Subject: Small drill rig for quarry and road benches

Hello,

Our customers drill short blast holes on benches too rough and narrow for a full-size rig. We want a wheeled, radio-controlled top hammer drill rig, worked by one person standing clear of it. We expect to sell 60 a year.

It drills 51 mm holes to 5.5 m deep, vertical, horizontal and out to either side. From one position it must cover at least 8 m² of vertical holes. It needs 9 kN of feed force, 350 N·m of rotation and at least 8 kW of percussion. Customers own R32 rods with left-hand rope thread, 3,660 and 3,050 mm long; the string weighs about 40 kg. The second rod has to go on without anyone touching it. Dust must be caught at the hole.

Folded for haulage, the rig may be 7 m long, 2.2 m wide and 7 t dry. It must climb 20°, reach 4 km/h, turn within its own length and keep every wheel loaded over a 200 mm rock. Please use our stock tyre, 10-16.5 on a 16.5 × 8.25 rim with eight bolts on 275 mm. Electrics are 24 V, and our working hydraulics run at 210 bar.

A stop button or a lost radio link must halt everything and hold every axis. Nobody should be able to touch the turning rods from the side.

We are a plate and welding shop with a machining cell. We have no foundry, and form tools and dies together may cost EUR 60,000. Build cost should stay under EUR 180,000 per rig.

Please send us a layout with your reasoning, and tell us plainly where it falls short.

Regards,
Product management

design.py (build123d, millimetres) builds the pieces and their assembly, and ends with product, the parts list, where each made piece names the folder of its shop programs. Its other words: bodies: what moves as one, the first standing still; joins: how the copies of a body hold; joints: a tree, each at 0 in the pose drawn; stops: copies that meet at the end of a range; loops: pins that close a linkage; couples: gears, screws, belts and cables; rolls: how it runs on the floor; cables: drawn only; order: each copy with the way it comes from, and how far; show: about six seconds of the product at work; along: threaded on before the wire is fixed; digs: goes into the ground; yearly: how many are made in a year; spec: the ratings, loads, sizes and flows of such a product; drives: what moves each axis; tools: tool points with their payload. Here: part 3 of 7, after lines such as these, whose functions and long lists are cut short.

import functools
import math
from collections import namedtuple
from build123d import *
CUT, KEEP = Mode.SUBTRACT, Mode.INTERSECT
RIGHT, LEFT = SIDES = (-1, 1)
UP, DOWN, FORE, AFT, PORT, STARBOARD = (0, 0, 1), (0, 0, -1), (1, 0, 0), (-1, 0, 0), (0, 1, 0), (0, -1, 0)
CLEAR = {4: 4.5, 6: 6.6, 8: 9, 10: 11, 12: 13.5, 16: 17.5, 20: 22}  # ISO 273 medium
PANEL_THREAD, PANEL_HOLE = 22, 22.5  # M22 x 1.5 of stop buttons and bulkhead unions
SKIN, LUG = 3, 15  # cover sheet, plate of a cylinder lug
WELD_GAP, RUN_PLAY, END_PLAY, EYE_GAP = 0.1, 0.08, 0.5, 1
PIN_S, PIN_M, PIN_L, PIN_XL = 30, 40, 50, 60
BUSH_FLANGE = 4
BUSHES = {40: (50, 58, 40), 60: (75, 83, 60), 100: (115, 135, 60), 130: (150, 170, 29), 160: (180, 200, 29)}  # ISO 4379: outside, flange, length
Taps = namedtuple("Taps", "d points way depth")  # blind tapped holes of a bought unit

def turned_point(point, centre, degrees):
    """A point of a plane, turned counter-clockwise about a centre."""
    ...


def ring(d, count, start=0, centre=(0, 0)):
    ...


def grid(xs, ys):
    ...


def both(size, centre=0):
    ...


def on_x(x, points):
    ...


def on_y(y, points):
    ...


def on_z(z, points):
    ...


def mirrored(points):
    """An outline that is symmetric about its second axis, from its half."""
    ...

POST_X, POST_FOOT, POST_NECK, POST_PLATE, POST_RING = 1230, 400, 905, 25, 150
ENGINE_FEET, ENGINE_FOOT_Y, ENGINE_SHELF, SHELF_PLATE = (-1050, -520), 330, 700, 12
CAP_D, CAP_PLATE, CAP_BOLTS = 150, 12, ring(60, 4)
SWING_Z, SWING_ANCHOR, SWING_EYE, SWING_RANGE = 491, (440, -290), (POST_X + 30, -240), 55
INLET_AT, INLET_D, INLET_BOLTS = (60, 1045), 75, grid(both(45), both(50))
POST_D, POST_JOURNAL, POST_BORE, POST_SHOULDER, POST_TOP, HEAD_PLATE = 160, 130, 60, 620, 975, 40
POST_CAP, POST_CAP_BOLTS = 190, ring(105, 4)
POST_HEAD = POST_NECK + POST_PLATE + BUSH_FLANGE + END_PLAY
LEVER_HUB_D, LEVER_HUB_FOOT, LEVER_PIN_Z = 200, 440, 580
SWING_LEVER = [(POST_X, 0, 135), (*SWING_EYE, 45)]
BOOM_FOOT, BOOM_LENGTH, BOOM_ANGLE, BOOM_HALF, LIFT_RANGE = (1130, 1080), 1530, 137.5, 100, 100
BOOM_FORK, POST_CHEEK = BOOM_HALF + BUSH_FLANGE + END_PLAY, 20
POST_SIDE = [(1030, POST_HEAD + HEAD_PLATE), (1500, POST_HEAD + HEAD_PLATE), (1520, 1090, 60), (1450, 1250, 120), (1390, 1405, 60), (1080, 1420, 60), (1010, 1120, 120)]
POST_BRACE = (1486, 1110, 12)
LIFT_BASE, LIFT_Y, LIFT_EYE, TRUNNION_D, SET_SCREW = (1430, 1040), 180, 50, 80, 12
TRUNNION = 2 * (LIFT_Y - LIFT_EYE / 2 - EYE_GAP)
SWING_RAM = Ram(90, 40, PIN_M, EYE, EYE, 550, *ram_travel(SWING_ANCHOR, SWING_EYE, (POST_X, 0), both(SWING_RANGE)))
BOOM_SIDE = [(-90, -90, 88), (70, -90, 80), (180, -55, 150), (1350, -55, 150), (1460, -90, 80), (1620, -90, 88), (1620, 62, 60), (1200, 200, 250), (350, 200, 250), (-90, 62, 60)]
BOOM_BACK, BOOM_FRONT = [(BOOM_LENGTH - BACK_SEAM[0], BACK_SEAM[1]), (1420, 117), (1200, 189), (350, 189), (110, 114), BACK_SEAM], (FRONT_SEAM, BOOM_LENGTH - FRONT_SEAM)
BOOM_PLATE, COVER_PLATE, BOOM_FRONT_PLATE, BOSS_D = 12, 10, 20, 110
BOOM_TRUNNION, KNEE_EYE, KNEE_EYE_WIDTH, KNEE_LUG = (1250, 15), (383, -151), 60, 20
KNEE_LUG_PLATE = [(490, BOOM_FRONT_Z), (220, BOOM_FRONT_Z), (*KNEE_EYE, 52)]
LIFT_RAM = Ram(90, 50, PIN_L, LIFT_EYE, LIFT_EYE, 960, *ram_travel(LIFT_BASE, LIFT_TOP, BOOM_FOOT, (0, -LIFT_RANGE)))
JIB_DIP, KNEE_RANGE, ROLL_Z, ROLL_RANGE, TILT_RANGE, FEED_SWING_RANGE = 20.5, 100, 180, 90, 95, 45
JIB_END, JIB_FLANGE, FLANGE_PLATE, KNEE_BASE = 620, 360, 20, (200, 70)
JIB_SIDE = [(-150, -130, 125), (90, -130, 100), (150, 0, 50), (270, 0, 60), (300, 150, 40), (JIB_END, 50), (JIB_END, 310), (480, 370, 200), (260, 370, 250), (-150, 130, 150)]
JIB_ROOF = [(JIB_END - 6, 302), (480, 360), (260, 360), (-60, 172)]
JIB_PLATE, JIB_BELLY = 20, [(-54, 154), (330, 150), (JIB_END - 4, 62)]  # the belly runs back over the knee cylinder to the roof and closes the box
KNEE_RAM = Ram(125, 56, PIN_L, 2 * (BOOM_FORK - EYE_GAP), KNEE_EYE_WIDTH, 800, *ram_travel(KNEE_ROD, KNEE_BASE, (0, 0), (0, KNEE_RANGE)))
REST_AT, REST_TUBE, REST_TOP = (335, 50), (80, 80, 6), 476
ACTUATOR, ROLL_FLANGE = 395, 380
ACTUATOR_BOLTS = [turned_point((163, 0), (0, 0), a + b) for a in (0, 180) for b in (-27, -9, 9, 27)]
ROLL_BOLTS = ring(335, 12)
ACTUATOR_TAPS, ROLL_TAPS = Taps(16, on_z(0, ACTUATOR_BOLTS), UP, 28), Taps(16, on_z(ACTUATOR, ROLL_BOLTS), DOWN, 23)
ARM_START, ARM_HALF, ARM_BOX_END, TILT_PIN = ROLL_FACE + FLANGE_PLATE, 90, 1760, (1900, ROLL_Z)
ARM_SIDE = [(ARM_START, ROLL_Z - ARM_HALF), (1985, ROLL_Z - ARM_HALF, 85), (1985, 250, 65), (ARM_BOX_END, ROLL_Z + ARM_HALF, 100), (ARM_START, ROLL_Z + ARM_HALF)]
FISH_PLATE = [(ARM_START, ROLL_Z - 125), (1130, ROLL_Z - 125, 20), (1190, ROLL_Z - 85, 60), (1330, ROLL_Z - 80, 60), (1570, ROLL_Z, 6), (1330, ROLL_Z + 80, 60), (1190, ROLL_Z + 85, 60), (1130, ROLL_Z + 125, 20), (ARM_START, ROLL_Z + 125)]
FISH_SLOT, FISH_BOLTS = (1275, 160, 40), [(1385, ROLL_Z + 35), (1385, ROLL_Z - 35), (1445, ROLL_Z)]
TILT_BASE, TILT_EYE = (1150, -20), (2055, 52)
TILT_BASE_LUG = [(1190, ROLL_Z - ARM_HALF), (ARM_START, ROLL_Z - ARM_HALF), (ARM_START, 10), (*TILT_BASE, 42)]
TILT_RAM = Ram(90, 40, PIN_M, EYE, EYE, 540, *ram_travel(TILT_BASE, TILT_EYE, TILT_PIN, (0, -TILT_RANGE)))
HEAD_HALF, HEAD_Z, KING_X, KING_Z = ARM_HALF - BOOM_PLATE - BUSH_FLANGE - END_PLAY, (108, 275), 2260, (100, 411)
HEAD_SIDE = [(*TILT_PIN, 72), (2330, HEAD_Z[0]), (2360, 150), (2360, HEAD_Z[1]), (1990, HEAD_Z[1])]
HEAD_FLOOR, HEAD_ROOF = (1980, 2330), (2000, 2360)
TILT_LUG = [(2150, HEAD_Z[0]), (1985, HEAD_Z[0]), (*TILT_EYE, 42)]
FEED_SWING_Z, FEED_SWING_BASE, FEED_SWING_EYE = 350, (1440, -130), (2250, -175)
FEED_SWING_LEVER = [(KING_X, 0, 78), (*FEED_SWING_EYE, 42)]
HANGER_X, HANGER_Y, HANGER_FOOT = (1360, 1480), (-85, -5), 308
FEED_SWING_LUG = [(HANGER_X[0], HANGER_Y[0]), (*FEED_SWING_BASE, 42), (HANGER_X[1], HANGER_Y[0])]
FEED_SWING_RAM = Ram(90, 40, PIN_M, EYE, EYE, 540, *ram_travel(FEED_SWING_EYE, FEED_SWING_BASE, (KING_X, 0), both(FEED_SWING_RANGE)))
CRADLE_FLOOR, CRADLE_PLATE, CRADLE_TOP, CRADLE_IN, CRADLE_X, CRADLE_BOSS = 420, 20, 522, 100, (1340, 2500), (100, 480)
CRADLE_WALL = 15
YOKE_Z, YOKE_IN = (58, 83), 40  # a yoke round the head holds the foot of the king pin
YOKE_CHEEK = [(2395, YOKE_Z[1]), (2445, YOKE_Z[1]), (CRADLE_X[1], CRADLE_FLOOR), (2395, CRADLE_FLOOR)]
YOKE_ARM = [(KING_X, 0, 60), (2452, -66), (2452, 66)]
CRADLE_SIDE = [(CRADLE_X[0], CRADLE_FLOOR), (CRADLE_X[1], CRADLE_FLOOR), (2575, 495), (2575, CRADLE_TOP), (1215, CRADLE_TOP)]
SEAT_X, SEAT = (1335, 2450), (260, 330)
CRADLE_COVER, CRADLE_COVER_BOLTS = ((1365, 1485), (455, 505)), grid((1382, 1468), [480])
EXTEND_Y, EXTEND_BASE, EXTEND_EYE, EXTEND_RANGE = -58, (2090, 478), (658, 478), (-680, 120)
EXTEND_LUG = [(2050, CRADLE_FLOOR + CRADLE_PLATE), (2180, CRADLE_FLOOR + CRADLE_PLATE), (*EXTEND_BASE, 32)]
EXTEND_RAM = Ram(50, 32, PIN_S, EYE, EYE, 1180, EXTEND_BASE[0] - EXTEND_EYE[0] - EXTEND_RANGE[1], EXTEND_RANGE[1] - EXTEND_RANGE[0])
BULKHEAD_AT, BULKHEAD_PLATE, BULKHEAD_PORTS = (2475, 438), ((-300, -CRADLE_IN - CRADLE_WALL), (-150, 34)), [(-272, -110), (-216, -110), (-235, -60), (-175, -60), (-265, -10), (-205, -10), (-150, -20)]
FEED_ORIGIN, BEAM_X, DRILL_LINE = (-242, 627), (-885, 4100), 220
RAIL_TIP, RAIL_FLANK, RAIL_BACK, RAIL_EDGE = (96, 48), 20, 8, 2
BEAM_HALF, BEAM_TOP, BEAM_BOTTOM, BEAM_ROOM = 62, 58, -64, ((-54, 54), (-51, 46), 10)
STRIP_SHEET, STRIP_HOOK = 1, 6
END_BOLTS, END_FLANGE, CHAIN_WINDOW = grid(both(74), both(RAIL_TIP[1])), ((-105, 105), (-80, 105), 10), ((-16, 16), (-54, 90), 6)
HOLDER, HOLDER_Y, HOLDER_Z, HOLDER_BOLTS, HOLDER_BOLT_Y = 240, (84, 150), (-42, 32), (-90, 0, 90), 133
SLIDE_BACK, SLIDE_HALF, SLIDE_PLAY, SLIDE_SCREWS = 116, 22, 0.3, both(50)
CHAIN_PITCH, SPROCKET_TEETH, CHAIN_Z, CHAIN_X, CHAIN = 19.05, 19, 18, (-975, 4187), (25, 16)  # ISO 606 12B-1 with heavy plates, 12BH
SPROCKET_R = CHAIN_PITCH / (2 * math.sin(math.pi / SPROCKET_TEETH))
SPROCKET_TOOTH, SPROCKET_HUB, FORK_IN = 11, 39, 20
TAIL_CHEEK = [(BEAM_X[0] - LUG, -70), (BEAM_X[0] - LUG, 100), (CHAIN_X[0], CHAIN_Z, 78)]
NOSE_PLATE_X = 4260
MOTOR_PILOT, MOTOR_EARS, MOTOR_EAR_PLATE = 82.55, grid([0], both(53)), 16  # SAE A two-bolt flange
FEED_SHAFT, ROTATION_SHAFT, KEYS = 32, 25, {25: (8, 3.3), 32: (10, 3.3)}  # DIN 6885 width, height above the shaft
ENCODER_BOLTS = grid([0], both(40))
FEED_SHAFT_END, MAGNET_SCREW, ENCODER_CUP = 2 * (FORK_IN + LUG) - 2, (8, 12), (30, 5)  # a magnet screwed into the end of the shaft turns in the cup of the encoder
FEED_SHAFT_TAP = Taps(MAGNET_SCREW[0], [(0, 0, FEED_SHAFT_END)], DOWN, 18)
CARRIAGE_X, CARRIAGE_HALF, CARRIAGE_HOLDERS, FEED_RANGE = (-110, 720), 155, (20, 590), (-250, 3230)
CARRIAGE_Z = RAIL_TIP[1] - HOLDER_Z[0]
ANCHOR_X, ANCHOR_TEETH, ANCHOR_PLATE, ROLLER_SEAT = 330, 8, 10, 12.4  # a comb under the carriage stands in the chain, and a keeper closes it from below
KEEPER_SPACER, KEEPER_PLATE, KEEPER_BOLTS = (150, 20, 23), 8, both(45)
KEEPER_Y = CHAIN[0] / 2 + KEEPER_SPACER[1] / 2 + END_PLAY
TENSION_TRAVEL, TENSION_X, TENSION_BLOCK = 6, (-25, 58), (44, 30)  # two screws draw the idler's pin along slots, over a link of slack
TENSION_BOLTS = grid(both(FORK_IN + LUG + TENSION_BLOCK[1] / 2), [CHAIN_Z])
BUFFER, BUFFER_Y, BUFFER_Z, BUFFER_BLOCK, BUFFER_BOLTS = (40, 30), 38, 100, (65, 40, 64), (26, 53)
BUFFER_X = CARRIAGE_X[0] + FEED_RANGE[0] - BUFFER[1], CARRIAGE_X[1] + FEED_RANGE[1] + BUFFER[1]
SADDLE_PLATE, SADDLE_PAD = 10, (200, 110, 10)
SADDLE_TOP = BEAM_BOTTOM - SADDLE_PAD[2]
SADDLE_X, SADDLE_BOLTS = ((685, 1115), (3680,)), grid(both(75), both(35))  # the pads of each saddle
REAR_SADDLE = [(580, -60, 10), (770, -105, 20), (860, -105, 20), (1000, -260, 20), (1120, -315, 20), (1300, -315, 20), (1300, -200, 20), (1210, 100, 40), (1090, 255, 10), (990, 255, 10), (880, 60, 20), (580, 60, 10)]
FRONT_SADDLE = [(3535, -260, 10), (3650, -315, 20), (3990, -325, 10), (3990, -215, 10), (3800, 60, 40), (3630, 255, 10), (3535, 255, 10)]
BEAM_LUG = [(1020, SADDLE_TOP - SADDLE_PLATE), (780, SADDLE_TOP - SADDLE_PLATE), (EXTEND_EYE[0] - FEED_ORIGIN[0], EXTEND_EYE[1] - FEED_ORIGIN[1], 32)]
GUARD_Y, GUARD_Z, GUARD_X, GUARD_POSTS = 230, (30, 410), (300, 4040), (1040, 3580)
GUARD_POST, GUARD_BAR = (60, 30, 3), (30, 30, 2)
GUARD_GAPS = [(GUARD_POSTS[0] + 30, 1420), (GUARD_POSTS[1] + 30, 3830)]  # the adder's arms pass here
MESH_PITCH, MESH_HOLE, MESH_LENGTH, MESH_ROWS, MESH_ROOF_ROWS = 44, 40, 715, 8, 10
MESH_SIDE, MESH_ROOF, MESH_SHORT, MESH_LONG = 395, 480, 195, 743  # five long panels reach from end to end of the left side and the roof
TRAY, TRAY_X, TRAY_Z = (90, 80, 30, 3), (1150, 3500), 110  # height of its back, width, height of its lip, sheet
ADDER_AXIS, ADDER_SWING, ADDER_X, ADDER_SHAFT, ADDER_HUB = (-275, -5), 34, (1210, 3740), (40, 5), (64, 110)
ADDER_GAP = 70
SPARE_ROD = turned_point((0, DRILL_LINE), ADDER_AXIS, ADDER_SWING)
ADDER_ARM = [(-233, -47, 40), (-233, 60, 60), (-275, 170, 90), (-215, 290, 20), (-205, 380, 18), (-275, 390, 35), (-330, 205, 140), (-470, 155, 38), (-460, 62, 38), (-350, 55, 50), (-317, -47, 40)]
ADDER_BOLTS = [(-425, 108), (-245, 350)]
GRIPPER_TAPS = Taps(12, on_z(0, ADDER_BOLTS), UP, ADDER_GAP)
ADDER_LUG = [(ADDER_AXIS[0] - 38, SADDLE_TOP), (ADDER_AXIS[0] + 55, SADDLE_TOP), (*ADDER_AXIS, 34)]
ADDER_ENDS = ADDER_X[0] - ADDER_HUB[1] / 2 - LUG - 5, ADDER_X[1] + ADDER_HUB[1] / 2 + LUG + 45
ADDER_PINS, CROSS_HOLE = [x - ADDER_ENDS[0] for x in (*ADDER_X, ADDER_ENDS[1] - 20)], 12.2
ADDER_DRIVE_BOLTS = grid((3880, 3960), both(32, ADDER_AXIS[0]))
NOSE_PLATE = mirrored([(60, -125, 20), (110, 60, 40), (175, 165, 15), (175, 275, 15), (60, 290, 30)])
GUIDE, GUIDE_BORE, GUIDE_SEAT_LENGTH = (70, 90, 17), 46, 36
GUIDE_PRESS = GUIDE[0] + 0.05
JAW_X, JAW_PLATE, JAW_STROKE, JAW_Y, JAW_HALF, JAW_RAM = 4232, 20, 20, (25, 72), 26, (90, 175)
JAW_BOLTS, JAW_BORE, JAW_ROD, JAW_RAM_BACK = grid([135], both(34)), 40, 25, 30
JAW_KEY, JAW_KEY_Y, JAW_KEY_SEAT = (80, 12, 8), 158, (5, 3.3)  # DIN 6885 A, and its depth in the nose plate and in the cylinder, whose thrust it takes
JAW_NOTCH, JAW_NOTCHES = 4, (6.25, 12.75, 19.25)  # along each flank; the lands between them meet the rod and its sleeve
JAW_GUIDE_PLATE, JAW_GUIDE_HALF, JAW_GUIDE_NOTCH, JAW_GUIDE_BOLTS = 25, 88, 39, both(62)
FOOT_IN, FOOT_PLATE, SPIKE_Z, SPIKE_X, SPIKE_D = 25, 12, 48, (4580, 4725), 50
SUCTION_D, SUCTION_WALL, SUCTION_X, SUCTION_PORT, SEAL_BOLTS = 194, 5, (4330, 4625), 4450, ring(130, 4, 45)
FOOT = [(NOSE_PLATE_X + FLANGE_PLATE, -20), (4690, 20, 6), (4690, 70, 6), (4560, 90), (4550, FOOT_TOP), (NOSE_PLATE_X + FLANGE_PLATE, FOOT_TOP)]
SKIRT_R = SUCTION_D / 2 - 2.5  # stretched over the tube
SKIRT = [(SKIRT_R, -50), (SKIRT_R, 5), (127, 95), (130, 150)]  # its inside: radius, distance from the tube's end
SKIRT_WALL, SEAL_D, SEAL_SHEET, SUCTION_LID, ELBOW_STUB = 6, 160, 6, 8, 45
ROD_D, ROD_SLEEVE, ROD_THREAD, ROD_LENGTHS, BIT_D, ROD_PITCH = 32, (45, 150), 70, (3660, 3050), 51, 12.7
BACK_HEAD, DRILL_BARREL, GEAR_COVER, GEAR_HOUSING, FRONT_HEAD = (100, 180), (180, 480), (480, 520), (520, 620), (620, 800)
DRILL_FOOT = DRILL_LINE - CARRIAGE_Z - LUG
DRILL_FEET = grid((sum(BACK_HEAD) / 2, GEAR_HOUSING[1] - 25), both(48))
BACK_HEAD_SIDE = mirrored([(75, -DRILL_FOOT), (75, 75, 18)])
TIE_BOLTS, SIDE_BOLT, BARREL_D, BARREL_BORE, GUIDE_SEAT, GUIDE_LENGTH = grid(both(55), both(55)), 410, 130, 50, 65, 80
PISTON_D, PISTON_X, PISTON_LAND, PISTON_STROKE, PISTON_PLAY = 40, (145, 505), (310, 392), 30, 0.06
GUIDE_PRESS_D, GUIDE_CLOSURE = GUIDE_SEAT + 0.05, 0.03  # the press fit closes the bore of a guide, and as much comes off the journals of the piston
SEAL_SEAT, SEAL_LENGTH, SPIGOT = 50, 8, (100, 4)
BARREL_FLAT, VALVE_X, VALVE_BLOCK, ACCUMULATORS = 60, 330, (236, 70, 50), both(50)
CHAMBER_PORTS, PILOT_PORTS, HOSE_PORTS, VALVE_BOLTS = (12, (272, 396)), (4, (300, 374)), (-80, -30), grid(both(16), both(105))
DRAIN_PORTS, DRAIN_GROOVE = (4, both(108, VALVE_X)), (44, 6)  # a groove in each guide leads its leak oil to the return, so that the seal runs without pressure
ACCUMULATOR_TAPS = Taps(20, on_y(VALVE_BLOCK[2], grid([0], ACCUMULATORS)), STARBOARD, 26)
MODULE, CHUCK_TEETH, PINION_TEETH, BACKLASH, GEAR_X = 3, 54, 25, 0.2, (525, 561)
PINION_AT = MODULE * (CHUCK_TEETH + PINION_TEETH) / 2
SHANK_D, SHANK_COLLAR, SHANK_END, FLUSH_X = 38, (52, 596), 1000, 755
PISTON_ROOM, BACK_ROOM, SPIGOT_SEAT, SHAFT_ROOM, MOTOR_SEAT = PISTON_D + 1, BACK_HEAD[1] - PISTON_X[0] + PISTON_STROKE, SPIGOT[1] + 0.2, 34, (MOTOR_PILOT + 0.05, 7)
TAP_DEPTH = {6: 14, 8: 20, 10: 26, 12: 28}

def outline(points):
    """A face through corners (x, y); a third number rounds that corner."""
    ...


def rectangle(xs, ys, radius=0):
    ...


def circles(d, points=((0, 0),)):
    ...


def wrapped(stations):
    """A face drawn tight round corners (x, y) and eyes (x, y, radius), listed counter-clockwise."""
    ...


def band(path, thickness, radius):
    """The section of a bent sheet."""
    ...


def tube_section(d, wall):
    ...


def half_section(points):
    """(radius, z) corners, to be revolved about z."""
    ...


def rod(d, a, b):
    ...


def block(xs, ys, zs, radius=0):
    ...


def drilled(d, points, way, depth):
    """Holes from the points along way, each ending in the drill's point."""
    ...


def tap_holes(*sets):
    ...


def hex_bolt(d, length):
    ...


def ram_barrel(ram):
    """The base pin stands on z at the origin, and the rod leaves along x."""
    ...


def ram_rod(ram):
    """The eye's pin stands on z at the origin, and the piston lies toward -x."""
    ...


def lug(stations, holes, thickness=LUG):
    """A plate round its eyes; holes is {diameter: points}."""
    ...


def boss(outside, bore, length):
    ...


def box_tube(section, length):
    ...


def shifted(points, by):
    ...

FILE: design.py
def make_post_head_plate():
    with BuildPart() as plate:
        extrude(rectangle((POST_SIDE[0][0] - 12, POST_SIDE[1][0] + 12), both(BOOM_FORK + POST_CHEEK + 2), 6), HEAD_PLATE)
        with Locations((POST_X, 0)):
            Hole(POST_D / 2)
    return plate.part


def side_plate(corners, thickness, holes):
    """holes is {diameter: points}."""
    with BuildPart() as plate:
        extrude(outline(corners), thickness)
        for d, points in holes.items():
            with Locations(*points):
                Hole(d / 2)
    return plate.part


def make_post_cheek():
    return side_plate(POST_SIDE, POST_CHEEK, {PIN_XL: [BOOM_FOOT], TRUNNION_D + WELD_GAP: [LIFT_BASE]})


def make_post_brace():
    with BuildPart() as brace:
        extrude(rectangle(both(BOOM_FORK), (POST_HEAD + HEAD_PLATE, POST_BRACE[1])), POST_BRACE[2])
    return brace.part


def make_trunnion():
    with BuildPart() as trunnion:
        add(boss(TRUNNION_D, PIN_L, TRUNNION))
        add(rod(10, (0, 0, SET_SCREW), (TRUNNION_D, 0, SET_SCREW)), mode=CUT)
    return trunnion.part


def make_lever_hub():
    z = LEVER_PIN_Z - LEVER_HUB_FOOT
    with BuildPart() as hub:
        add(boss(LEVER_HUB_D, POST_JOURNAL, POST_SHOULDER - LEVER_HUB_FOOT))
        add(rod(PIN_L, (0, -LEVER_HUB_D, z), (0, LEVER_HUB_D, z)), mode=CUT)
    return hub.part


def make_swing_lever():
    return lug(SWING_LEVER, {LEVER_HUB_D + WELD_GAP: [(POST_X, 0)], PIN_M: [SWING_EYE]})


def make_post_cap():
    with BuildPart() as cap:
        extrude(circles(POST_CAP), CAP_PLATE)
        with Locations(*POST_CAP_BOLTS):
            Hole(CLEAR[12] / 2)
    return cap.part


def make_swing_cylinder_barrel():
    return ram_barrel(SWING_RAM)


def make_swing_cylinder_rod():
    return ram_rod(SWING_RAM)


# ---- Boom
def make_boom_side():
    return side_plate(BOOM_SIDE, BOOM_PLATE, {BOSS_D + WELD_GAP: [(0, 0), (BOOM_LENGTH, 0)], TRUNNION_D + WELD_GAP: [BOOM_TRUNNION]})


def cover(path, half_width, radius=30):
    with BuildPart() as plate:
        extrude(Plane.XZ * band(path, COVER_PLATE, radius), half_width, both=True)
    return plate.part


def flat_cover(xs, half_width, thickness, holes=()):
    with BuildPart() as plate:
        extrude(rectangle(xs, both(half_width)), thickness)
        for d, points in holes:
            with Locations(*points):
                Hole(d / 2)
    return plate.part


def make_boom_back():
    return cover(BOOM_BACK, BOOM_HALF - BOOM_PLATE)


def make_boom_front():
    return flat_cover(BOOM_FRONT, BOOM_HALF - BOOM_PLATE, BOOM_FRONT_PLATE)


def make_boom_boss():
    return boss(BOSS_D, BUSHES[PIN_XL][0], 2 * BOOM_HALF)


def make_knee_lug():
    return lug(KNEE_LUG_PLATE, {PIN_L: [KNEE_EYE]}, KNEE_LUG)


def make_lift_cylinder_barrel():
    return ram_barrel(LIFT_RAM)


def make_lift_cylinder_rod():
    return ram_rod(LIFT_RAM)


# ---- Jib
def make_jib_side():
    return side_plate(JIB_SIDE, JIB_PLATE, {PIN_XL: [(0, 0)], PIN_L: [KNEE_BASE]})


def make_jib_roof():
    return cover(JIB_ROOF, BOOM_FORK)


def make_jib_belly():
    return cover(JIB_BELLY, BOOM_FORK)


def flange(d, bolts):
    with BuildPart() as disc:
        extrude(circles(d), FLANGE_PLATE)
        with Locations(*bolts):
            Hole(CLEAR[16] / 2)
        Hole(40)
    return disc.part


def make_jib_flange():
    return flange(JIB_FLANGE, ACTUATOR_BOLTS)


def make_feed_rest():
    return box_tube(REST_TUBE, REST_TOP - JIB_ROOF[1][1])


def make_feed_rest_cap():
    with BuildPart() as cap:
        extrude(rectangle(both(REST_TUBE[0] / 2 + 8), both(REST_TUBE[1] / 2 + 8), 8), SHELF_PLATE)
        Hole(12 / 2)
    return cap.part


def make_knee_cylinder_barrel():
    return ram_barrel(KNEE_RAM)


def make_knee_cylinder_rod():
    return ram_rod(KNEE_RAM)


def make_roll_actuator():
    with BuildPart() as case:
        revolve(half_section([(0, 0), (JIB_FLANGE / 2, 0), (JIB_FLANGE / 2, 30), (125, 30, 10), (125, 280, 10), (ROLL_FLANGE / 2, 290), (ROLL_FLANGE / 2, ACTUATOR - 25), (90, ACTUATOR - 25), (90, 330), (105, 330), (105, 60), (0, 60)]), Axis.Z)
        add(block(both(40), (110, 160), (90, 220), 6))
        add(tap_holes(ACTUATOR_TAPS), mode=CUT)
    return case.part


def make_roll_shaft():
    journal = 90 - RUN_PLAY / 2
    with BuildPart() as shaft:
        revolve(half_section([(0, 60.2), (104.8, 60.2), (104.8, 329.8), (journal, 329.8), (journal, ACTUATOR - 23), (ROLL_FLANGE / 2, ACTUATOR - 23), (ROLL_FLANGE / 2, ACTUATOR), (0, ACTUATOR)]), Axis.Z)
        add(tap_holes(ROLL_TAPS), mode=CUT)
    return shaft.part


# ---- Outer jib and head
def make_roll_flange():
    return flange(ROLL_FLANGE, ROLL_BOLTS)


def make_outer_jib_side():
    return side_plate(ARM_SIDE, BOOM_PLATE, {PIN_XL: [TILT_PIN], 12: FISH_BOLTS})


def make_outer_jib_cover():
    return flat_cover((ARM_START, ARM_BOX_END), ARM_HALF - BOOM_PLATE, BOOM_PLATE)


def make_outer_jib_end():
    """Closes the box behind the fork, so that it keeps its shape under the roll-over torque."""
    return flat_cover(both(ARM_HALF - BOOM_PLATE), ARM_HALF - BOOM_PLATE, BOOM_PLATE)


def make_fish_plate():
    with BuildPart() as plate:
        add(side_plate(FISH_PLATE, COVER_PLATE, {CLEAR[12]: FISH_BOLTS}))
        with BuildSketch():
            with Locations((FISH_SLOT[0], ROLL_Z)):
                SlotOverall(*FISH_SLOT[1:])
        extrude(amount=COVER_PLATE, mode=CUT)
    return plate.part


def make_tilt_base_lug():
    return lug(TILT_BASE_LUG, {PIN_M: [TILT_BASE]})


def make_tilt_cylinder_barrel():
    return ram_barrel(TILT_RAM)


def make_tilt_cylinder_rod():
    return ram_rod(TILT_RAM)


def make_head_cheek():
    return lug(HEAD_SIDE, {BOSS_D + WELD_GAP: [TILT_PIN]})


def make_head_floor():
    return flat_cover(HEAD_FLOOR, HEAD_HALF, BOOM_PLATE, [(BOSS_D + WELD_GAP, [(KING_X, 0)])])


def make_head_roof():
    return flat_cover(HEAD_ROOF, HEAD_HALF, BOOM_PLATE, [(BOSS_D + WELD_GAP, [(KING_X, 0)])])


def make_head_boss():
    return boss(BOSS_D, BUSHES[PIN_XL][0], 2 * HEAD_HALF)


def make_king_boss():
    return boss(BOSS_D, BUSHES[PIN_XL][0], KING_Z[1] - KING_Z[0] + BOOM_PLATE)


def make_tilt_lug():
    return lug([(x, z - BOOM_PLATE) for x, z in TILT_LUG[:2]] + TILT_LUG[2:], {PIN_M: [TILT_EYE]})


def make_feed_swing_lever():
    return lug(FEED_SWING_LEVER, {BOSS_D + WELD_GAP: [(KING_X, 0)], PIN_M: [FEED_SWING_EYE]})


# ---- Cradle
def make_cradle_floor():
    return flat_cover(CRADLE_X, CRADLE_IN, CRADLE_PLATE, [(CRADLE_BOSS[0] + WELD_GAP, [(KING_X, 0)])])


def make_yoke_cheek():
    return side_plate(YOKE_CHEEK, CRADLE_PLATE, {})


def make_yoke_arm():
    return lug(YOKE_ARM, {PIN_XL: [(KING_X, 0)]}, YOKE_Z[1] - YOKE_Z[0])


def make_cradle_side():
    return side_plate(CRADLE_SIDE, CRADLE_WALL, {58: [EXTEND_BASE], 8: CRADLE_COVER_BOLTS})


def make_cradle_boss():
    return boss(CRADLE_BOSS[0], PIN_XL, CRADLE_BOSS[1] - KING_Z[1] - BUSH_FLANGE - END_PLAY)


def make_slide_seat():
    with BuildPart() as seat:
        extrude(rectangle(both(SEAT[0] / 2), both(SEAT[1] / 2), 10), LUG)
        with Locations(*grid(HOLDER_BOLTS, both(HOLDER_BOLT_Y))):
            Hole(CLEAR[12] / 2)
    return seat.part


def make_feed_swing_hanger():
    with BuildPart() as hanger:
        extrude(rectangle(HANGER_X, HANGER_Y), CRADLE_FLOOR - HANGER_FOOT)
    return hanger.part


def make_feed_swing_lug():
    return lug(FEED_SWING_LUG, {PIN_M: [FEED_SWING_BASE]})


def make_extension_lug():
    return lug(EXTEND_LUG, {PIN_S: [EXTEND_BASE]})


def make_hose_bulkhead():
    (y0, y1), (z0, z1) = BULKHEAD_PLATE
    return side_plate([(y1, z1), (y0, z1, 20), (y0, z0, 20), (y1 - 85, z0, 20), (y1, z0 + 100)], COVER_PLATE, {PANEL_HOLE: BULKHEAD_PORTS})


def make_bulkhead_union():
    with BuildPart() as union:
        add([rod(PANEL_THREAD, (0, 0, -60), (0, 0, 50)), rod(26, (0, 0, 50), (0, 0, 95))])
        with BuildSketch(Plane.XY.offset(COVER_PLATE), Plane.XY.offset(36)):
            RegularPolygon(17, 6)
        extrude(amount=14)
        Hole(6)
    return union.part


def make_inclinometer():
    (x0, x1), (z0, z1) = CRADLE_COVER
    with BuildPart() as sensor:
        extrude(rectangle((x0, x1), (z0, z1), 5) - circles(CLEAR[8], CRADLE_COVER_BOLTS), 8)
        add(block((x0 + 32, x1 - 32), (z0, z1), (0, 22), 5))
    return sensor.part


def make_feed_swing_cylinder_barrel():
    return ram_barrel(FEED_SWING_RAM)


def make_feed_swing_cylinder_rod():
    return ram_rod(FEED_SWING_RAM)


def make_extension_cylinder_barrel():
    return ram_barrel(EXTEND_RAM)


def make_extension_cylinder_rod():
    return ram_rod(EXTEND_RAM)


# ---- Feed beam and slides
def beam_corners():
    """Half of the section: two arrow-headed rails on a box."""
    (tip, z), a, b = RAIL_TIP, RAIL_FLANK, RAIL_BACK

    def rail(z):
        return [(tip - a - b, z - a + b, 1), (tip - a, z - a, RAIL_EDGE), (tip, z, RAIL_EDGE), (tip - a, z + a, RAIL_EDGE), (tip - a - b, z + a - b, 1)]

    return [(BEAM_HALF - 4, BEAM_BOTTOM, 1), (BEAM_HALF + 2, -z - a + b + 3, 1), *rail(-z), (BEAM_HALF, -z + a - 2, 1), (BEAM_HALF, z - a + 2, 1), *rail(z)[:-1], (tip - a - (z + a - BEAM_TOP), BEAM_TOP, 1)]


def beam_section():
    return outline(mirrored(beam_corners())) - rectangle(*BEAM_ROOM)


def saddle_bolts(*saddles):
    return [(x + a, b) for pads in saddles for x in pads for a, b in SADDLE_BOLTS]


def buffer_bolts():
    return [(x + way * a, y) for x, way in zip(BUFFER_X, (-1, 1)) for a in BUFFER_BOLTS for y in both(BUFFER_Y)]


def make_feed_beam():
    with BuildPart() as beam:
        extrude(Plane.YZ.offset(BEAM_X[0]) * beam_section(), BEAM_X[1] - BEAM_X[0])
        for x, way in zip(BEAM_X, (FORE, AFT)):
            add(drilled(10, on_x(x, END_BOLTS), way, 32), mode=CUT)
        add([rod(10, (x, y, BEAM_BOTTOM), (x, y, BEAM_ROOM[1][0])) for x, y in saddle_bolts(*SADDLE_X)], mode=CUT)
        add([rod(8, (x, y, BEAM_TOP), (x, y, BEAM_ROOM[1][1])) for x, y in buffer_bolts()], mode=CUT)
    return beam.part


def make_rail_strip():
    a, hook = RAIL_FLANK, STRIP_HOOK
    with BuildPart() as strip:
        extrude(Plane.YZ * band([(-a - hook, a - hook), (-a, a), (0, 0), (-a, -a), (-a - hook, hook - a)], STRIP_SHEET, RAIL_EDGE), BEAM_X[1] - BEAM_X[0])
    return strip.part


def holder_section():
    (y0, y1), (z0, z1), mouth = HOLDER_Y, HOLDER_Z, SLIDE_HALF + 0.1
    return outline([(y0, z0, 2), (y1, z0, 2), (y1, z1, 8), (y0, z1, 2), (y0, mouth, 1), (SLIDE_BACK, mouth, 0.5), (SLIDE_BACK, -mouth, 0.5), (y0, -mouth, 1)])


def make_slide_holder():
    with BuildPart() as holder:
        extrude(Plane.YZ * holder_section(), HOLDER / 2, both=True)
        add(drilled(12, on_z(HOLDER_Z[0], grid(HOLDER_BOLTS, [HOLDER_BOLT_Y])), UP, 32), mode=CUT)
        add([rod(CLEAR[8], (x, SLIDE_BACK, 0), (x, HOLDER_Y[1], 0)) for x in SLIDE_SCREWS], mode=CUT)
    return holder.part


def slide_section():
    apex, lip = RAIL_TIP[0] + (STRIP_SHEET + SLIDE_PLAY) * math.sqrt(2), HOLDER_Y[0] - 3
    return outline([(lip, -SLIDE_HALF, 1), (SLIDE_BACK, -SLIDE_HALF, 1), (SLIDE_BACK, SLIDE_HALF, 1), (lip, SLIDE_HALF, 1), (lip, apex - lip, 1), (apex, 0, 1), (lip, lip - apex, 1)])


def make_slide():
    with BuildPart() as slide:
        extrude(Plane.YZ * slide_section(), HOLDER / 2, both=True)
        add(drilled(8, on_y(SLIDE_BACK, grid(SLIDE_SCREWS, [0])), STARBOARD, 14.5), mode=CUT)
    return slide.part


def make_end_flange():
    with BuildPart() as plate:
        extrude(rectangle(*END_FLANGE), LUG)
        extrude(rectangle(*CHAIN_WINDOW), LUG, mode=CUT)
        with Locations(*END_BOLTS):
            Hole(CLEAR[10] / 2)
    return plate.part


def make_motor_cheek():
    return lug(TAIL_CHEEK, {MOTOR_PILOT + 0.3: [(CHAIN_X[0], CHAIN_Z)], 12: shifted(MOTOR_EARS, (CHAIN_X[0], CHAIN_Z))})


def make_encoder_cheek():
    return lug(TAIL_CHEEK, {FEED_SHAFT + 4: [(CHAIN_X[0], CHAIN_Z)], 6: shifted(ENCODER_BOLTS, (CHAIN_X[0], CHAIN_Z))})

def orbital_motor(length, shaft):
    """The flange bears on z = 0, and the shaft points along z."""
    with BuildPart() as case:
        extrude(wrapped([(0, -53, 15), (0, 0, 46), (0, 53, 15), (0, 0, 46)]) - circles(CLEAR[12], MOTOR_EARS), -MOTOR_EAR_PLATE)
        add([rod(MOTOR_PILOT, (0, 0, 0), (0, 0, 6)), rod(80, (0, 0, -length), (0, 0, 0)), block((20, 52), both(30), (-length + 10, -length + 70), 4)])
        add([rod(shaft, (0, 0, -20), (0, 0, 6)), rod(60, (0, 0, -80), (0, 0, -20))], mode=CUT)
    return case.part


def orbital_shaft(shaft, key_from, key_to, end):
    width, height = KEYS[shaft]
    with BuildPart() as rotor:
        add([rod(shaft - RUN_PLAY / 2, (0, 0, -30), (0, 0, end)), rod(59.6, (0, 0, -79.8), (0, 0, -20.2)), block((0, shaft / 2 + height - 0.3), both(width / 2 - 0.02), (key_from, key_to))])
    return rotor.part


def make_feed_motor():
    return orbital_motor(241, FEED_SHAFT)


def make_feed_motor_shaft():
    with BuildPart() as shaft:
        add(orbital_shaft(FEED_SHAFT, 18, 52, FEED_SHAFT_END))
        add(tap_holes(FEED_SHAFT_TAP), mode=CUT)
    return shaft.part


def keyed_bore(shaft):
    width, height = KEYS[shaft]
    return circles(shaft) + rectangle((0, shaft / 2 + height), both(width / 2))


def sprocket(bore):
    pitch_points = ring(2 * SPROCKET_R, SPROCKET_TEETH)
    with BuildPart() as wheel:
        extrude(circles(2 * SPROCKET_R + 12) - circles(ROLLER_SEAT, pitch_points) - circles(15, ring(2 * SPROCKET_R + 12, SPROCKET_TEETH)), SPROCKET_TOOTH / 2, both=True)
        extrude(circles(2 * SPROCKET_R - CHAIN[1]), CHAIN[0] / 2, both=True)
        extrude(circles(64), SPROCKET_HUB / 2, both=True)
        extrude(bore, SPROCKET_HUB, both=True, mode=CUT)
    return wheel.part


def make_drive_sprocket():
    return sprocket(keyed_bore(FEED_SHAFT))


def make_idler_sprocket():
    return sprocket(circles(PIN_S))


def make_feed_chain():
    """Its side plates are drawn as bands, without the rollers that the sprockets and the anchor drive."""
    loop = lambda r: wrapped([(CHAIN_X[0], CHAIN_Z, r), (CHAIN_X[1], CHAIN_Z, r)])
    with BuildPart() as chain:
        extrude(loop(SPROCKET_R + CHAIN[1] / 2), CHAIN[0] / 2, both=True)
        extrude(loop(SPROCKET_R - CHAIN[1] / 2), CHAIN[0] / 2, both=True, mode=CUT)
        extrude(loop(SPROCKET_R + 6.1) + rectangle(BEAM_X, (CHAIN_Z, CARRIAGE_Z)), SPROCKET_TOOTH / 2 + 0.3, both=True, mode=CUT)
    return chain.part


def make_depth_encoder():
    with BuildPart() as encoder:
        extrude(wrapped([(0, -40, 10), (0, 0, 29), (0, 40, 10), (0, 0, 29)]) - circles(CLEAR[6], ENCODER_BOLTS), 5)
        add(rod(54, (0, 0, 0), (0, 0, 40)))
        extrude(circles(ENCODER_CUP[0]), ENCODER_CUP[1], mode=CUT)
    return encoder.part


def make_encoder_magnet():
    return hex_bolt(*MAGNET_SCREW)


def make_buffer_block():
    length, width, height = BUFFER_BLOCK
    with BuildPart() as stop:
        extrude(rectangle((0, length), both(width / 2)), height)
        add(drilled(8, [(0, 0, BUFFER_Z - BEAM_TOP)], FORE, 15), mode=CUT)
        with Locations(*grid(BUFFER_BOLTS, [0])):
            Hole(CLEAR[8] / 2)
    return stop.part


def make_buffer():
    with BuildPart() as buffer:
        revolve(half_section([(0, -10), (4, -10), (4, 0), (BUFFER[0] / 2, 0), (BUFFER[0] / 2, BUFFER[1], 4), (0, BUFFER[1])]), Axis.Z)
    return buffer.part


def holder_bolts(xs):
    return grid([x + a for x in xs for a in HOLDER_BOLTS], both(HOLDER_BOLT_Y))


def keeper_bolts():
    return shifted(grid(KEEPER_BOLTS, both(KEEPER_Y)), (ANCHOR_X, 0))


def make_carriage():
    with BuildPart() as plate:
        extrude(rectangle(CARRIAGE_X, both(CARRIAGE_HALF), 15), LUG)
        extrude(rectangle((-70, 70), both(80), 30), LUG, mode=CUT)
        for d, points in ((CLEAR[12], holder_bolts(CARRIAGE_HOLDERS) + DRILL_FEET), (CLEAR[6], keeper_bolts())):
            with Locations(*points):
                Hole(d / 2)
    return plate.part


def make_chain_anchor():
    line, half = CHAIN_Z + SPROCKET_R, ANCHOR_TEETH * CHAIN_PITCH / 2
    rollers = [k * CHAIN_PITCH - half for k in range(ANCHOR_TEETH + 1)]
    with BuildPart() as comb:
        extrude(rectangle(both(half), (line - 6, CARRIAGE_Z)) - circles(ROLLER_SEAT, grid(rollers, [line])) - circles(15, grid(rollers, [line - 6])), ANCHOR_PLATE)
    return comb.part


def make_keeper_spacer():
    length, width, height = KEEPER_SPACER
    with BuildPart() as spacer:
        extrude(rectangle(both(length / 2), both(width / 2)), height)
        with Locations(*grid(KEEPER_BOLTS, [0])):
            Hole(CLEAR[6] / 2)
    return spacer.part


def make_chain_keeper():
    return flat_cover(both(KEEPER_SPACER[0] / 2, ANCHOR_X), KEEPER_Y + KEEPER_SPACER[1] / 2, KEEPER_PLATE, [(6, keeper_bolts())])


# ---- Guard and rod adder
def make_rear_saddle():
    return side_plate(REAR_SADDLE, SADDLE_PLATE, {CLEAR[10]: saddle_bolts(SADDLE_X[0])})


def make_front_saddle():
    return side_plate(FRONT_SADDLE, SADDLE_PLATE, {CLEAR[10]: saddle_bolts(SADDLE_X[1]), CLEAR[8]: ADDER_DRIVE_BOLTS})


def make_saddle_pad():
    return flat_cover(both(SADDLE_PAD[0] / 2), SADDLE_PAD[1] / 2, SADDLE_PAD[2], [(CLEAR[10], SADDLE_BOLTS)])


def make_beam_lug():
    return lug(BEAM_LUG, {PIN_S: [BEAM_LUG[-1][:2]]})


def make_guard_post():
    return box_tube(GUARD_POST, GUARD_Z[1] - SADDLE_TOP)


def make_guard_rail():
    return box_tube(GUARD_BAR, GUARD_X[1] - GUARD_X[0])


def make_guard_stile():
    return box_tube(GUARD_BAR, GUARD_Z[1] - GUARD_Z[0])


def make_guard_tie():
    return box_tube(GUARD_BAR, 2 * GUARD_Y - GUARD_BAR[0])


def guard_sills():
    """Name: start, end and sides of each lower rail."""
    bar, post = GUARD_BAR[0], GUARD_POST[0] / 2
    return {"Rear guard sill": (GUARD_X[0] + bar, GUARD_POSTS[0] - post, SIDES), "Right guard sill": (GUARD_GAPS[0][1] + bar, GUARD_POSTS[1] - post, [RIGHT]),
            "Left guard sill": (GUARD_POSTS[0] + post, GUARD_POSTS[1] - post, [LEFT]), "Right front guard sill": (GUARD_GAPS[1][1] + bar, GUARD_X[1] - bar, [RIGHT]),
            "Left front guard sill": (GUARD_POSTS[1] + post, GUARD_X[1] - bar, [LEFT])}


def guard_sill(name):
    start, end, _ = guard_sills()[name]
    return box_tube(GUARD_BAR, end - start)


def make_rear_guard_sill():
    return guard_sill("Rear guard sill")


def make_right_guard_sill():
    return guard_sill("Right guard sill")


def make_left_guard_sill():
    return guard_sill("Left guard sill")


def make_right_front_guard_sill():
    return guard_sill("Right front guard sill")


def make_left_front_guard_sill():
    return guard_sill("Left front guard sill")


def mesh(length, height, rows):
    with BuildPart() as panel:
        with BuildSketch():
            Rectangle(length, height)
            with GridLocations(MESH_PITCH, MESH_PITCH, int(length - 15) // MESH_PITCH, rows):
                Rectangle(MESH_HOLE, MESH_HOLE, mode=CUT)
        extrude(amount=SKIN)
    return panel.part


def make_side_mesh():
    return mesh(MESH_LENGTH, MESH_SIDE, MESH_ROWS)


def make_short_mesh():
    return mesh(MESH_SHORT, MESH_SIDE, MESH_ROWS)


def make_left_mesh():
    return mesh(MESH_LONG, MESH_SIDE, MESH_ROWS)


def make_roof_mesh():
    return mesh(MESH_LONG, MESH_ROOF, MESH_ROOF_ROWS)


def make_hose_tray():
    height, width, lip, sheet = TRAY
    with BuildPart() as tray:
        extrude(Plane.YZ * band([(-width, lip), (-width, 0), (0, 0), (0, height)], sheet, 4), TRAY_X[1] - TRAY_X[0])
    return tray.part


def make_adder_lug():
    return lug(ADDER_LUG, {ADDER_SHAFT[0] + 0.2: [ADDER_AXIS]})


def make_adder_arm():
    return side_plate(ADDER_ARM, LUG, {ADDER_HUB[0] + WELD_GAP: [ADDER_AXIS], CLEAR[12]: ADDER_BOLTS})


def make_adder_hub():
    with BuildPart() as hub:
        add(boss(ADDER_HUB[0], ADDER_SHAFT[0] + 0.1, ADDER_HUB[1]))
        add(rod(CROSS_HOLE, (-50, 0, ADDER_HUB[1] / 2), (50, 0, ADDER_HUB[1] / 2)), mode=CUT)
    return hub.part


def make_adder_shaft():
    with BuildPart() as shaft:
        extrude(tube_section(*ADDER_SHAFT), ADDER_ENDS[1] - ADDER_ENDS[0])
        add([rod(CROSS_HOLE, (-50, 0, z), (50, 0, z)) for z in ADDER_PINS], mode=CUT)
    return shaft.part


def make_shaft_plug():
    r, bore = ADDER_SHAFT[0] / 2, ADDER_SHAFT[0] / 2 - ADDER_SHAFT[1]
    with BuildPart() as plug:
        revolve(half_section([(0, -3), (r - 1, -3), (r - 1, 0), (bore + 0.4, 0), (bore + 0.4, 12), (bore - 1, 15), (bore - 3, 15), (bore - 3, 0), (0, 0)]), Axis.Z)
    return plug.part


def make_rod_gripper():
    with BuildPart() as gripper:
        extrude(wrapped([(*ADDER_BOLTS[0], 26), (-310, 130, 26), (*ADDER_BOLTS[1], 26)]) - outline([(-480, 150), (-335, 195), (-285, 400), (-480, 400)]), ADDER_GAP)
        extrude(Plane.XY.offset(10) * wrapped([(*ADDER_BOLTS[1], 24), (*SPARE_ROD, 30)]), ADDER_GAP - 20)
        extrude(circles(ROD_D, [SPARE_ROD]) + Pos(SPARE_ROD) * Rot(0, 0, -16) * rectangle((0, 40), both(12)), ADDER_GAP, mode=CUT)
        add(tap_holes(GRIPPER_TAPS), mode=CUT)
    return gripper.part


def adder_drive_taps():
    return Taps(8, [(y - ADDER_AXIS[0], SADDLE_TOP - ADDER_AXIS[1], x - ADDER_ENDS[1]) for x, y in ADDER_DRIVE_BOLTS], PORT, 16)


def make_adder_drive():
    with BuildPart() as case:
        add([rod(76, (0, 0, 8), (0, 0, 130)), block(both(42), (SADDLE_TOP - ADDER_AXIS[1], -22), (12, 118))])
        add([rod(30, (0, 0, 8), (0, 0, 30)), rod(50, (0, 0, 30), (0, 0, 110)), *tap_holes(adder_drive_taps())], mode=CUT)
    return case.part


def make_adder_drive_shaft():
    with BuildPart() as shaft:
        add([rod(ADDER_SHAFT[0] - 2 * ADDER_SHAFT[1] - END_PLAY, (0, 0, -38), (0, 0, 0)), rod(30 - RUN_PLAY, (0, 0, 0), (0, 0, 40)), rod(49.6, (0, 0, 30.2), (0, 0, 109.8))])
        add(rod(CROSS_HOLE, (-20, 0, -20), (20, 0, -20)), mode=CUT)
    return shaft.part


def drill_rod(length):
    """Male/female rod; z = 0 is the mouth of the female thread."""
    sleeve, long = ROD_SLEEVE
    with BuildPart() as steel:
        revolve(half_section([(ROD_D / 2, 0), (sleeve / 2, 0), (sleeve / 2, long - 30), (ROD_D / 2, long), (ROD_D / 2, length + ROD_THREAD), (5, length + ROD_THREAD), (5, ROD_THREAD), (ROD_D / 2, ROD_THREAD)]), Axis.Z)
    return steel.part


def rope_thread(male, start, end):
    return {"male": male, "d": ROD_D, "pitch": ROD_PITCH, "from": [0, 0, start], "to": [0, 0, end]}


def make_starter_rod():
    return drill_rod(ROD_LENGTHS[0])


def make_spare_rod():
    return drill_rod(ROD_LENGTHS[1])


def make_bit():
    with BuildPart() as bit:
        revolve(half_section([(ROD_D / 2, 0), (22, 0), (22, 80), (BIT_D / 2, 105), (20, 114), (4, 114), (4, ROD_THREAD), (ROD_D / 2, ROD_THREAD)]), Axis.Z)
        with Locations(*on_z(108, ring(41, 6)), *on_z(113, ring(20, 3, 30))):
            Sphere(4.5)
    return bit.part


# ---- Nose
def make_idler_cheek():
    with BuildPart() as cheek:
        extrude(outline([(BEAM_X[1] + LUG, -70), (NOSE_PLATE_X, -110), (NOSE_PLATE_X, 150), (BEAM_X[1] + LUG, 100)]), LUG)
        with BuildSketch():
            with Locations((CHAIN_X[1], CHAIN_Z)):
                SlotCenterToCenter(2 * TENSION_TRAVEL, PIN_S + SLIDE_PLAY)
        extrude(amount=LUG, mode=CUT)
    return cheek.part


def make_tension_block():
    height, thickness = TENSION_BLOCK
    with BuildPart() as slide:
        extrude(rectangle(TENSION_X, both(height / 2)), thickness)
        Hole(PIN_S / 2)
        add(drilled(10, [(TENSION_X[1], 0, thickness / 2)], AFT, 32), mode=CUT)
    return slide.part


def jaw_guide_bolts(sides=SIDES):
    return grid(JAW_GUIDE_BOLTS, [DRILL_LINE + s * (JAW_HALF + SLIDE_PLAY + JAW_GUIDE_PLATE / 2) for s in sides])


def jaw_bolts():
    return [(s * y, DRILL_LINE + z) for s in SIDES for y, z in JAW_BOLTS]


def make_jaw_key():
    length, width, height = JAW_KEY
    with BuildPart() as key:
        with BuildSketch():
            SlotOverall(length, width, rotation=90)
        extrude(amount=height)
    return key.part


def nose_plate_blank():
    return side_plate(NOSE_PLATE, FLANGE_PLATE, {GUIDE[0]: [(0, DRILL_LINE)], 10: jaw_bolts() + jaw_guide_bolts(), CLEAR[10]: TENSION_BOLTS})


def make_nose_plate():
    with BuildPart() as plate:
        add(nose_plate_blank())
        with BuildSketch():
            with Locations(*grid(both(JAW_KEY_Y), [DRILL_LINE])):
                SlotOverall(*JAW_KEY[:2], rotation=90)
        extrude(amount=JAW_KEY_SEAT[0], mode=CUT)
    return plate.part


def make_rod_guide():
    (seat, collar, lip), r, end = GUIDE, GUIDE_BORE / 2, GUIDE_SEAT_LENGTH
    with BuildPart() as guide:
        revolve(half_section([(r + 5, -lip), (collar / 2 - 1, -lip), (collar / 2, 1 - lip), (collar / 2, 0), (GUIDE_PRESS / 2, 0), (GUIDE_PRESS / 2, end - 3), (seat / 2 - 1, end), (r + 1, end), (r, end - 1), (r, 0)]), Axis.Z)
    return guide.part


def make_jaw():
    apex = ROD_D / math.sqrt(2) + JAW_STROKE
    with BuildPart() as jaw:
        extrude(outline([(JAW_Y[1], -JAW_HALF, 3), (JAW_Y[1], JAW_HALF, 3), (JAW_Y[0], JAW_HALF, 2), (JAW_Y[0], apex - JAW_Y[0]), (apex, 0, 3), (JAW_Y[0], JAW_Y[0] - apex), (JAW_Y[0], -JAW_HALF, 2)]), JAW_PLATE)
        extrude(circles(JAW_NOTCH, [turned_point((apex - along, 0), (apex, 0), a) for along in JAW_NOTCHES for a in both(45)]), JAW_PLATE, mode=CUT)
        add(drilled(12, [(JAW_Y[1], 0, JAW_PLATE / 2)], AFT, 20), mode=CUT)
    return jaw.part


def make_jaw_guide():
    rear = JAW_X - JAW_PLATE / 2
    with BuildPart() as guide:
        extrude(rectangle((rear, NOSE_PLATE_X), both(JAW_GUIDE_HALF)) - rectangle((NOSE_PLATE_X - GUIDE[2] - 1, NOSE_PLATE_X + 10), both(JAW_GUIDE_NOTCH), 3), JAW_GUIDE_PLATE)
        add([rod(CLEAR[10], (rear, y, JAW_GUIDE_PLATE / 2), (NOSE_PLATE_X, y, JAW_GUIDE_PLATE / 2)) for y in JAW_GUIDE_BOLTS], mode=CUT)
    return guide.part


def make_jaw_cylinder():
    near, far = JAW_RAM
    with BuildPart() as case:
        add(block((near, far), both(45), (-JAW_RAM_BACK, NOSE_PLATE_X - JAW_X), 6))
        add([rod(JAW_ROD, (near, 0, 0), (near + 20, 0, 0)), rod(JAW_BORE, (near + 20, 0, 0), (near + 40 + JAW_STROKE, 0, 0)), *[rod(CLEAR[10], (x, y, -40), (x, y, 40)) for x, y in JAW_BOLTS]], mode=CUT)
        extrude(Plane.XY.offset(NOSE_PLATE_X - JAW_X) * rectangle(both(JAW_KEY[1] / 2, JAW_KEY_Y), both(JAW_KEY[0])), -JAW_KEY_SEAT[1], mode=CUT)
    return case.part


def make_jaw_piston():
    piston = JAW_RAM[0] + 20 + JAW_STROKE
    with BuildPart() as plunger:
        add([rod(12, (JAW_Y[1] - 14, 0, 0), (JAW_Y[1], 0, 0)), rod(JAW_ROD - RUN_PLAY, (JAW_Y[1], 0, 0), (piston, 0, 0)), rod(JAW_BORE - RUN_PLAY, (piston, 0, 0), (piston + 20, 0, 0))])
    return plunger.part


def make_foot_plate():
    return side_plate(FOOT, FOOT_PLATE, {})


def make_spike():
    length = SPIKE_X[1] - SPIKE_X[0]
    with BuildPart() as spike:
        revolve(half_section([(0, 0), (SPIKE_D / 2 - 1, 0), (SPIKE_D / 2, 1), (SPIKE_D / 2, length - 35), (4, length), (0, length)]), Axis.Z)
    return spike.part


def make_suction_tube():
    z = SUCTION_PORT - SUCTION_X[0]
    with BuildPart() as tube:
        extrude(tube_section(SUCTION_D, SUCTION_WALL), SUCTION_X[1] - SUCTION_X[0])
        add(rod(INLET_D, (0, 0, z), (-SUCTION_D, 0, z)), mode=CUT)
    return tube.part


def make_suction_elbow():
    with BuildPart() as elbow:
        extrude(tube_section(INLET_D, SKIN), -ELBOW_STUB - 16)
        revolve(tube_section(INLET_D, SKIN), Axis((-80, 0, 0), STARBOARD), 90)
        extrude(Plane.YZ.offset(-80) * Pos(0, 80) * tube_section(INLET_D, SKIN), -50)
    return elbow.part


def seal_disc(d, bore, thickness, bolt_hole):
    with BuildPart() as disc:
        extrude(circles(d), thickness)
        Hole(bore / 2)
        with Locations(*SEAL_BOLTS):
            Hole(bolt_hole / 2)
    return disc.part


def make_suction_lid():
    return seal_disc(SUCTION_D - 2, 60, SUCTION_LID, 8)


def make_rod_seal():
    return seal_disc(SEAL_D, ROD_D + 1, SEAL_SHEET, CLEAR[8])


def make_seal_ring():
    return seal_disc(SEAL_D, 100, SKIN, CLEAR[8])


def make_skirt():
    with BuildPart() as skirt:
        revolve(half_section([*SKIRT, *[(r + SKIRT_WALL, z) for r, z in SKIRT[::-1]]]), Axis.Z)
    return skirt.part


def make_band_clip():
    d = 2 * (SKIRT_R + SKIRT_WALL)
    with BuildPart() as clip:
        extrude(tube_section(d + 3, 1.5), 25)
        add(rod(14, (-d / 2 - 7, -25, 12), (-d / 2 - 7, 25, 12)))
    return clip.part


# ---- Rock drill
def gear_section(teeth):
    """Involute spur gear of 20 degrees, with a tooth on x."""
    pitch, base = MODULE * teeth / 2, MODULE * teeth / 2 * math.cos(math.radians(20))
    root, tip = pitch - 1.25 * MODULE, pitch + MODULE
    involute = lambda r: math.sqrt(max(r ** 2 / base ** 2 - 1, 0)) - math.acos(min(base / r, 1))
    half = lambda r: math.degrees((math.pi * MODULE / 2 - BACKLASH) / (2 * pitch) + involute(pitch) - involute(r))
    radii = [max(root, base) + (tip - max(root, base)) * k / 4 for k in range(5)]
    with BuildSketch() as gear:
        with BuildLine():
            for k in range(teeth):
                at = lambda r, degrees: turned_point((r, 0), (0, 0), 360 * k / teeth + degrees)
                for s in SIDES:
                    Spline(*[at(r, s * half(r)) for r in radii])
                    if root < base:
                        Line(at(root, s * half(base)), at(base, s * half(base)))
                ThreePointArc(at(tip, -half(tip)), at(tip, 0), at(tip, half(tip)))
                ThreePointArc(at(root, half(root)), at(root, 180 / teeth), at(root, 360 / teeth - half(root)))
        make_face()
    return gear.sketch


def foot_holes(z):
    return drilled(12, [(y, -DRILL_FOOT, z) for y in both(DRILL_FEET[-1][1])], PORT, TAP_DEPTH[12])


def make_back_head():
    length = BACK_HEAD[1] - BACK_HEAD[0]
    with BuildPart() as head:
        extrude(outline(BACK_HEAD_SIDE), length)
        with Locations((0, 0, length)):
            CounterBoreHole(PISTON_ROOM / 2, SPIGOT[0] / 2, SPIGOT_SEAT, BACK_ROOM)
        Hole(10 / 2)
        with Locations(*TIE_BOLTS):
            Hole(CLEAR[16] / 2)
        add(foot_holes(length / 2), mode=CUT)
    return head.part


def make_breather():
    return hex_bolt(10, 10)


def drill_barrel_blank():
    length, (spigot, lip), r = DRILL_BARREL[1] - DRILL_BARREL[0], SPIGOT, BARREL_D / 2
    half = [(BARREL_BORE / 2, GUIDE_LENGTH - lip), (GUIDE_SEAT / 2, GUIDE_LENGTH - lip), (GUIDE_SEAT / 2, 1 - lip), (GUIDE_SEAT / 2 + 1, -lip), (spigot / 2 - 1, -lip), (spigot / 2 - 0.04, 1 - lip), (spigot / 2 - 0.04, 0), (r - 1, 0), (r, 1)]
    with BuildPart() as barrel:
        revolve(half_section(half + [(a, length - z) for a, z in half[::-1]]), Axis.Z)
    return barrel.part


def barrel_ports():
    """Size and place along the barrel of each hole from the valve's flat into the bore."""
    return [(d, x - DRILL_BARREL[0]) for d, xs in (CHAMBER_PORTS, PILOT_PORTS, DRAIN_PORTS) for x in xs]


def valve_taps():
    return on_y(BARREL_FLAT, shifted(VALVE_BOLTS, (0, VALVE_X - DRILL_BARREL[0])))


def make_drill_barrel():
    with BuildPart() as barrel:
        add(drill_barrel_blank())
        extrude(rectangle(both(BARREL_D / 2), (BARREL_FLAT, BARREL_D)), DRILL_BARREL[1] - DRILL_BARREL[0], mode=CUT)
        add([*[rod(d, (0, 0, z), (0, BARREL_FLAT, z)) for d, z in barrel_ports()], *drilled(8, valve_taps(), STARBOARD, TAP_DEPTH[8])], mode=CUT)
    return barrel.part


def piston_guide_blank():
    r, bore = GUIDE_PRESS_D / 2, PISTON_D / 2
    with BuildPart() as guide:
        revolve(half_section([(bore + 1, 0), (r - 1, 0), (r, 2), (r, GUIDE_LENGTH - 0.5), (r - 0.5, GUIDE_LENGTH), (SEAL_SEAT / 2, GUIDE_LENGTH), (SEAL_SEAT / 2, GUIDE_LENGTH - SEAL_LENGTH), (bore, GUIDE_LENGTH - SEAL_LENGTH), (bore, 1)]), Axis.Z)
    return guide.part


def drain_groove():
    """Diameter, start and end along the guide."""
    (d, width), front = DRAIN_GROOVE, DRAIN_PORTS[1][1]
    return d, *both(width / 2, front - (DRILL_BARREL[1] + SPIGOT[1] - GUIDE_LENGTH))


def make_piston_guide():
    d, start, end = drain_groove()
    middle = (start + end) / 2
    with BuildPart() as guide:
        add(piston_guide_blank())
        add([rod(d, (0, 0, start), (0, 0, end)), rod(DRAIN_PORTS[0], (0, 0, middle), (0, GUIDE_SEAT, middle))], mode=CUT)
    return guide.part


def lip_seal(shaft):
    """The lips are drawn free: seat and shaft squeeze them by a sixth."""
    inner, outer, lips = shaft / 2, SEAL_SEAT / 2, SEAL_LENGTH - 0.5
    with BuildPart() as seal:
        revolve(half_section([(inner, 0), (outer, 0), (outer + 0.4, lips), (outer - 1.5, lips), (outer - 2.5, 3), (inner + 1.5, lips), (inner - 0.5, lips)]), Axis.Z)
    return seal.part


def make_piston_seal():
    return lip_seal(PISTON_D)


def make_flushing_seal():
    return lip_seal(SHANK_D)


def make_piston():
    r, land, length = (PISTON_D - GUIDE_CLOSURE - PISTON_PLAY) / 2, (BARREL_BORE - PISTON_PLAY) / 2, PISTON_X[1] - PISTON_X[0]
    start, end = (x - PISTON_X[0] for x in PISTON_LAND)
    with BuildPart() as piston:
        revolve(half_section([(0, 0), (r - 1, 0), (r, 3), (r, start - 3), (land, start), (land, end), (r, end + 3), (r, length - 3), (r - 1, length), (0, length)]), Axis.Z)
    return piston.part


def make_accumulator():
    with BuildPart() as vessel:
        revolve(half_section([(4, -24), (10, -24), (10, 0), (18, 0), (47, 10, 8), (47, 44, 14), (8, 50), (8, 58), (0, 58), (0, 40), (38, 36, 6), (38, 18, 6), (4, 12)]), Axis.Z)
    return vessel.part


def make_percussion_valve():
    length, width, height = VALVE_BLOCK
    with BuildPart() as valve:
        add([block(both(width / 2), (0, height), both(length / 2), 3), *[rod(22, (0, height / 2, z), (width / 2 + 10, height / 2, z)) for z in HOSE_PORTS]])
        add([rod(d, (0, 0, x - VALVE_X), (0, 12, x - VALVE_X)) for d, xs in (CHAMBER_PORTS, PILOT_PORTS, DRAIN_PORTS) for x in xs], mode=CUT)
        add([*tap_holes(ACCUMULATOR_TAPS), *[rod(CLEAR[8], (x, 0, z), (x, height, z)) for x, z in VALVE_BOLTS]], mode=CUT)
    return valve.part


def make_side_bolt():
    return hex_bolt(16, SIDE_BOLT)


def motor_ears():
    return shifted(MOTOR_EARS, (PINION_AT, 0))
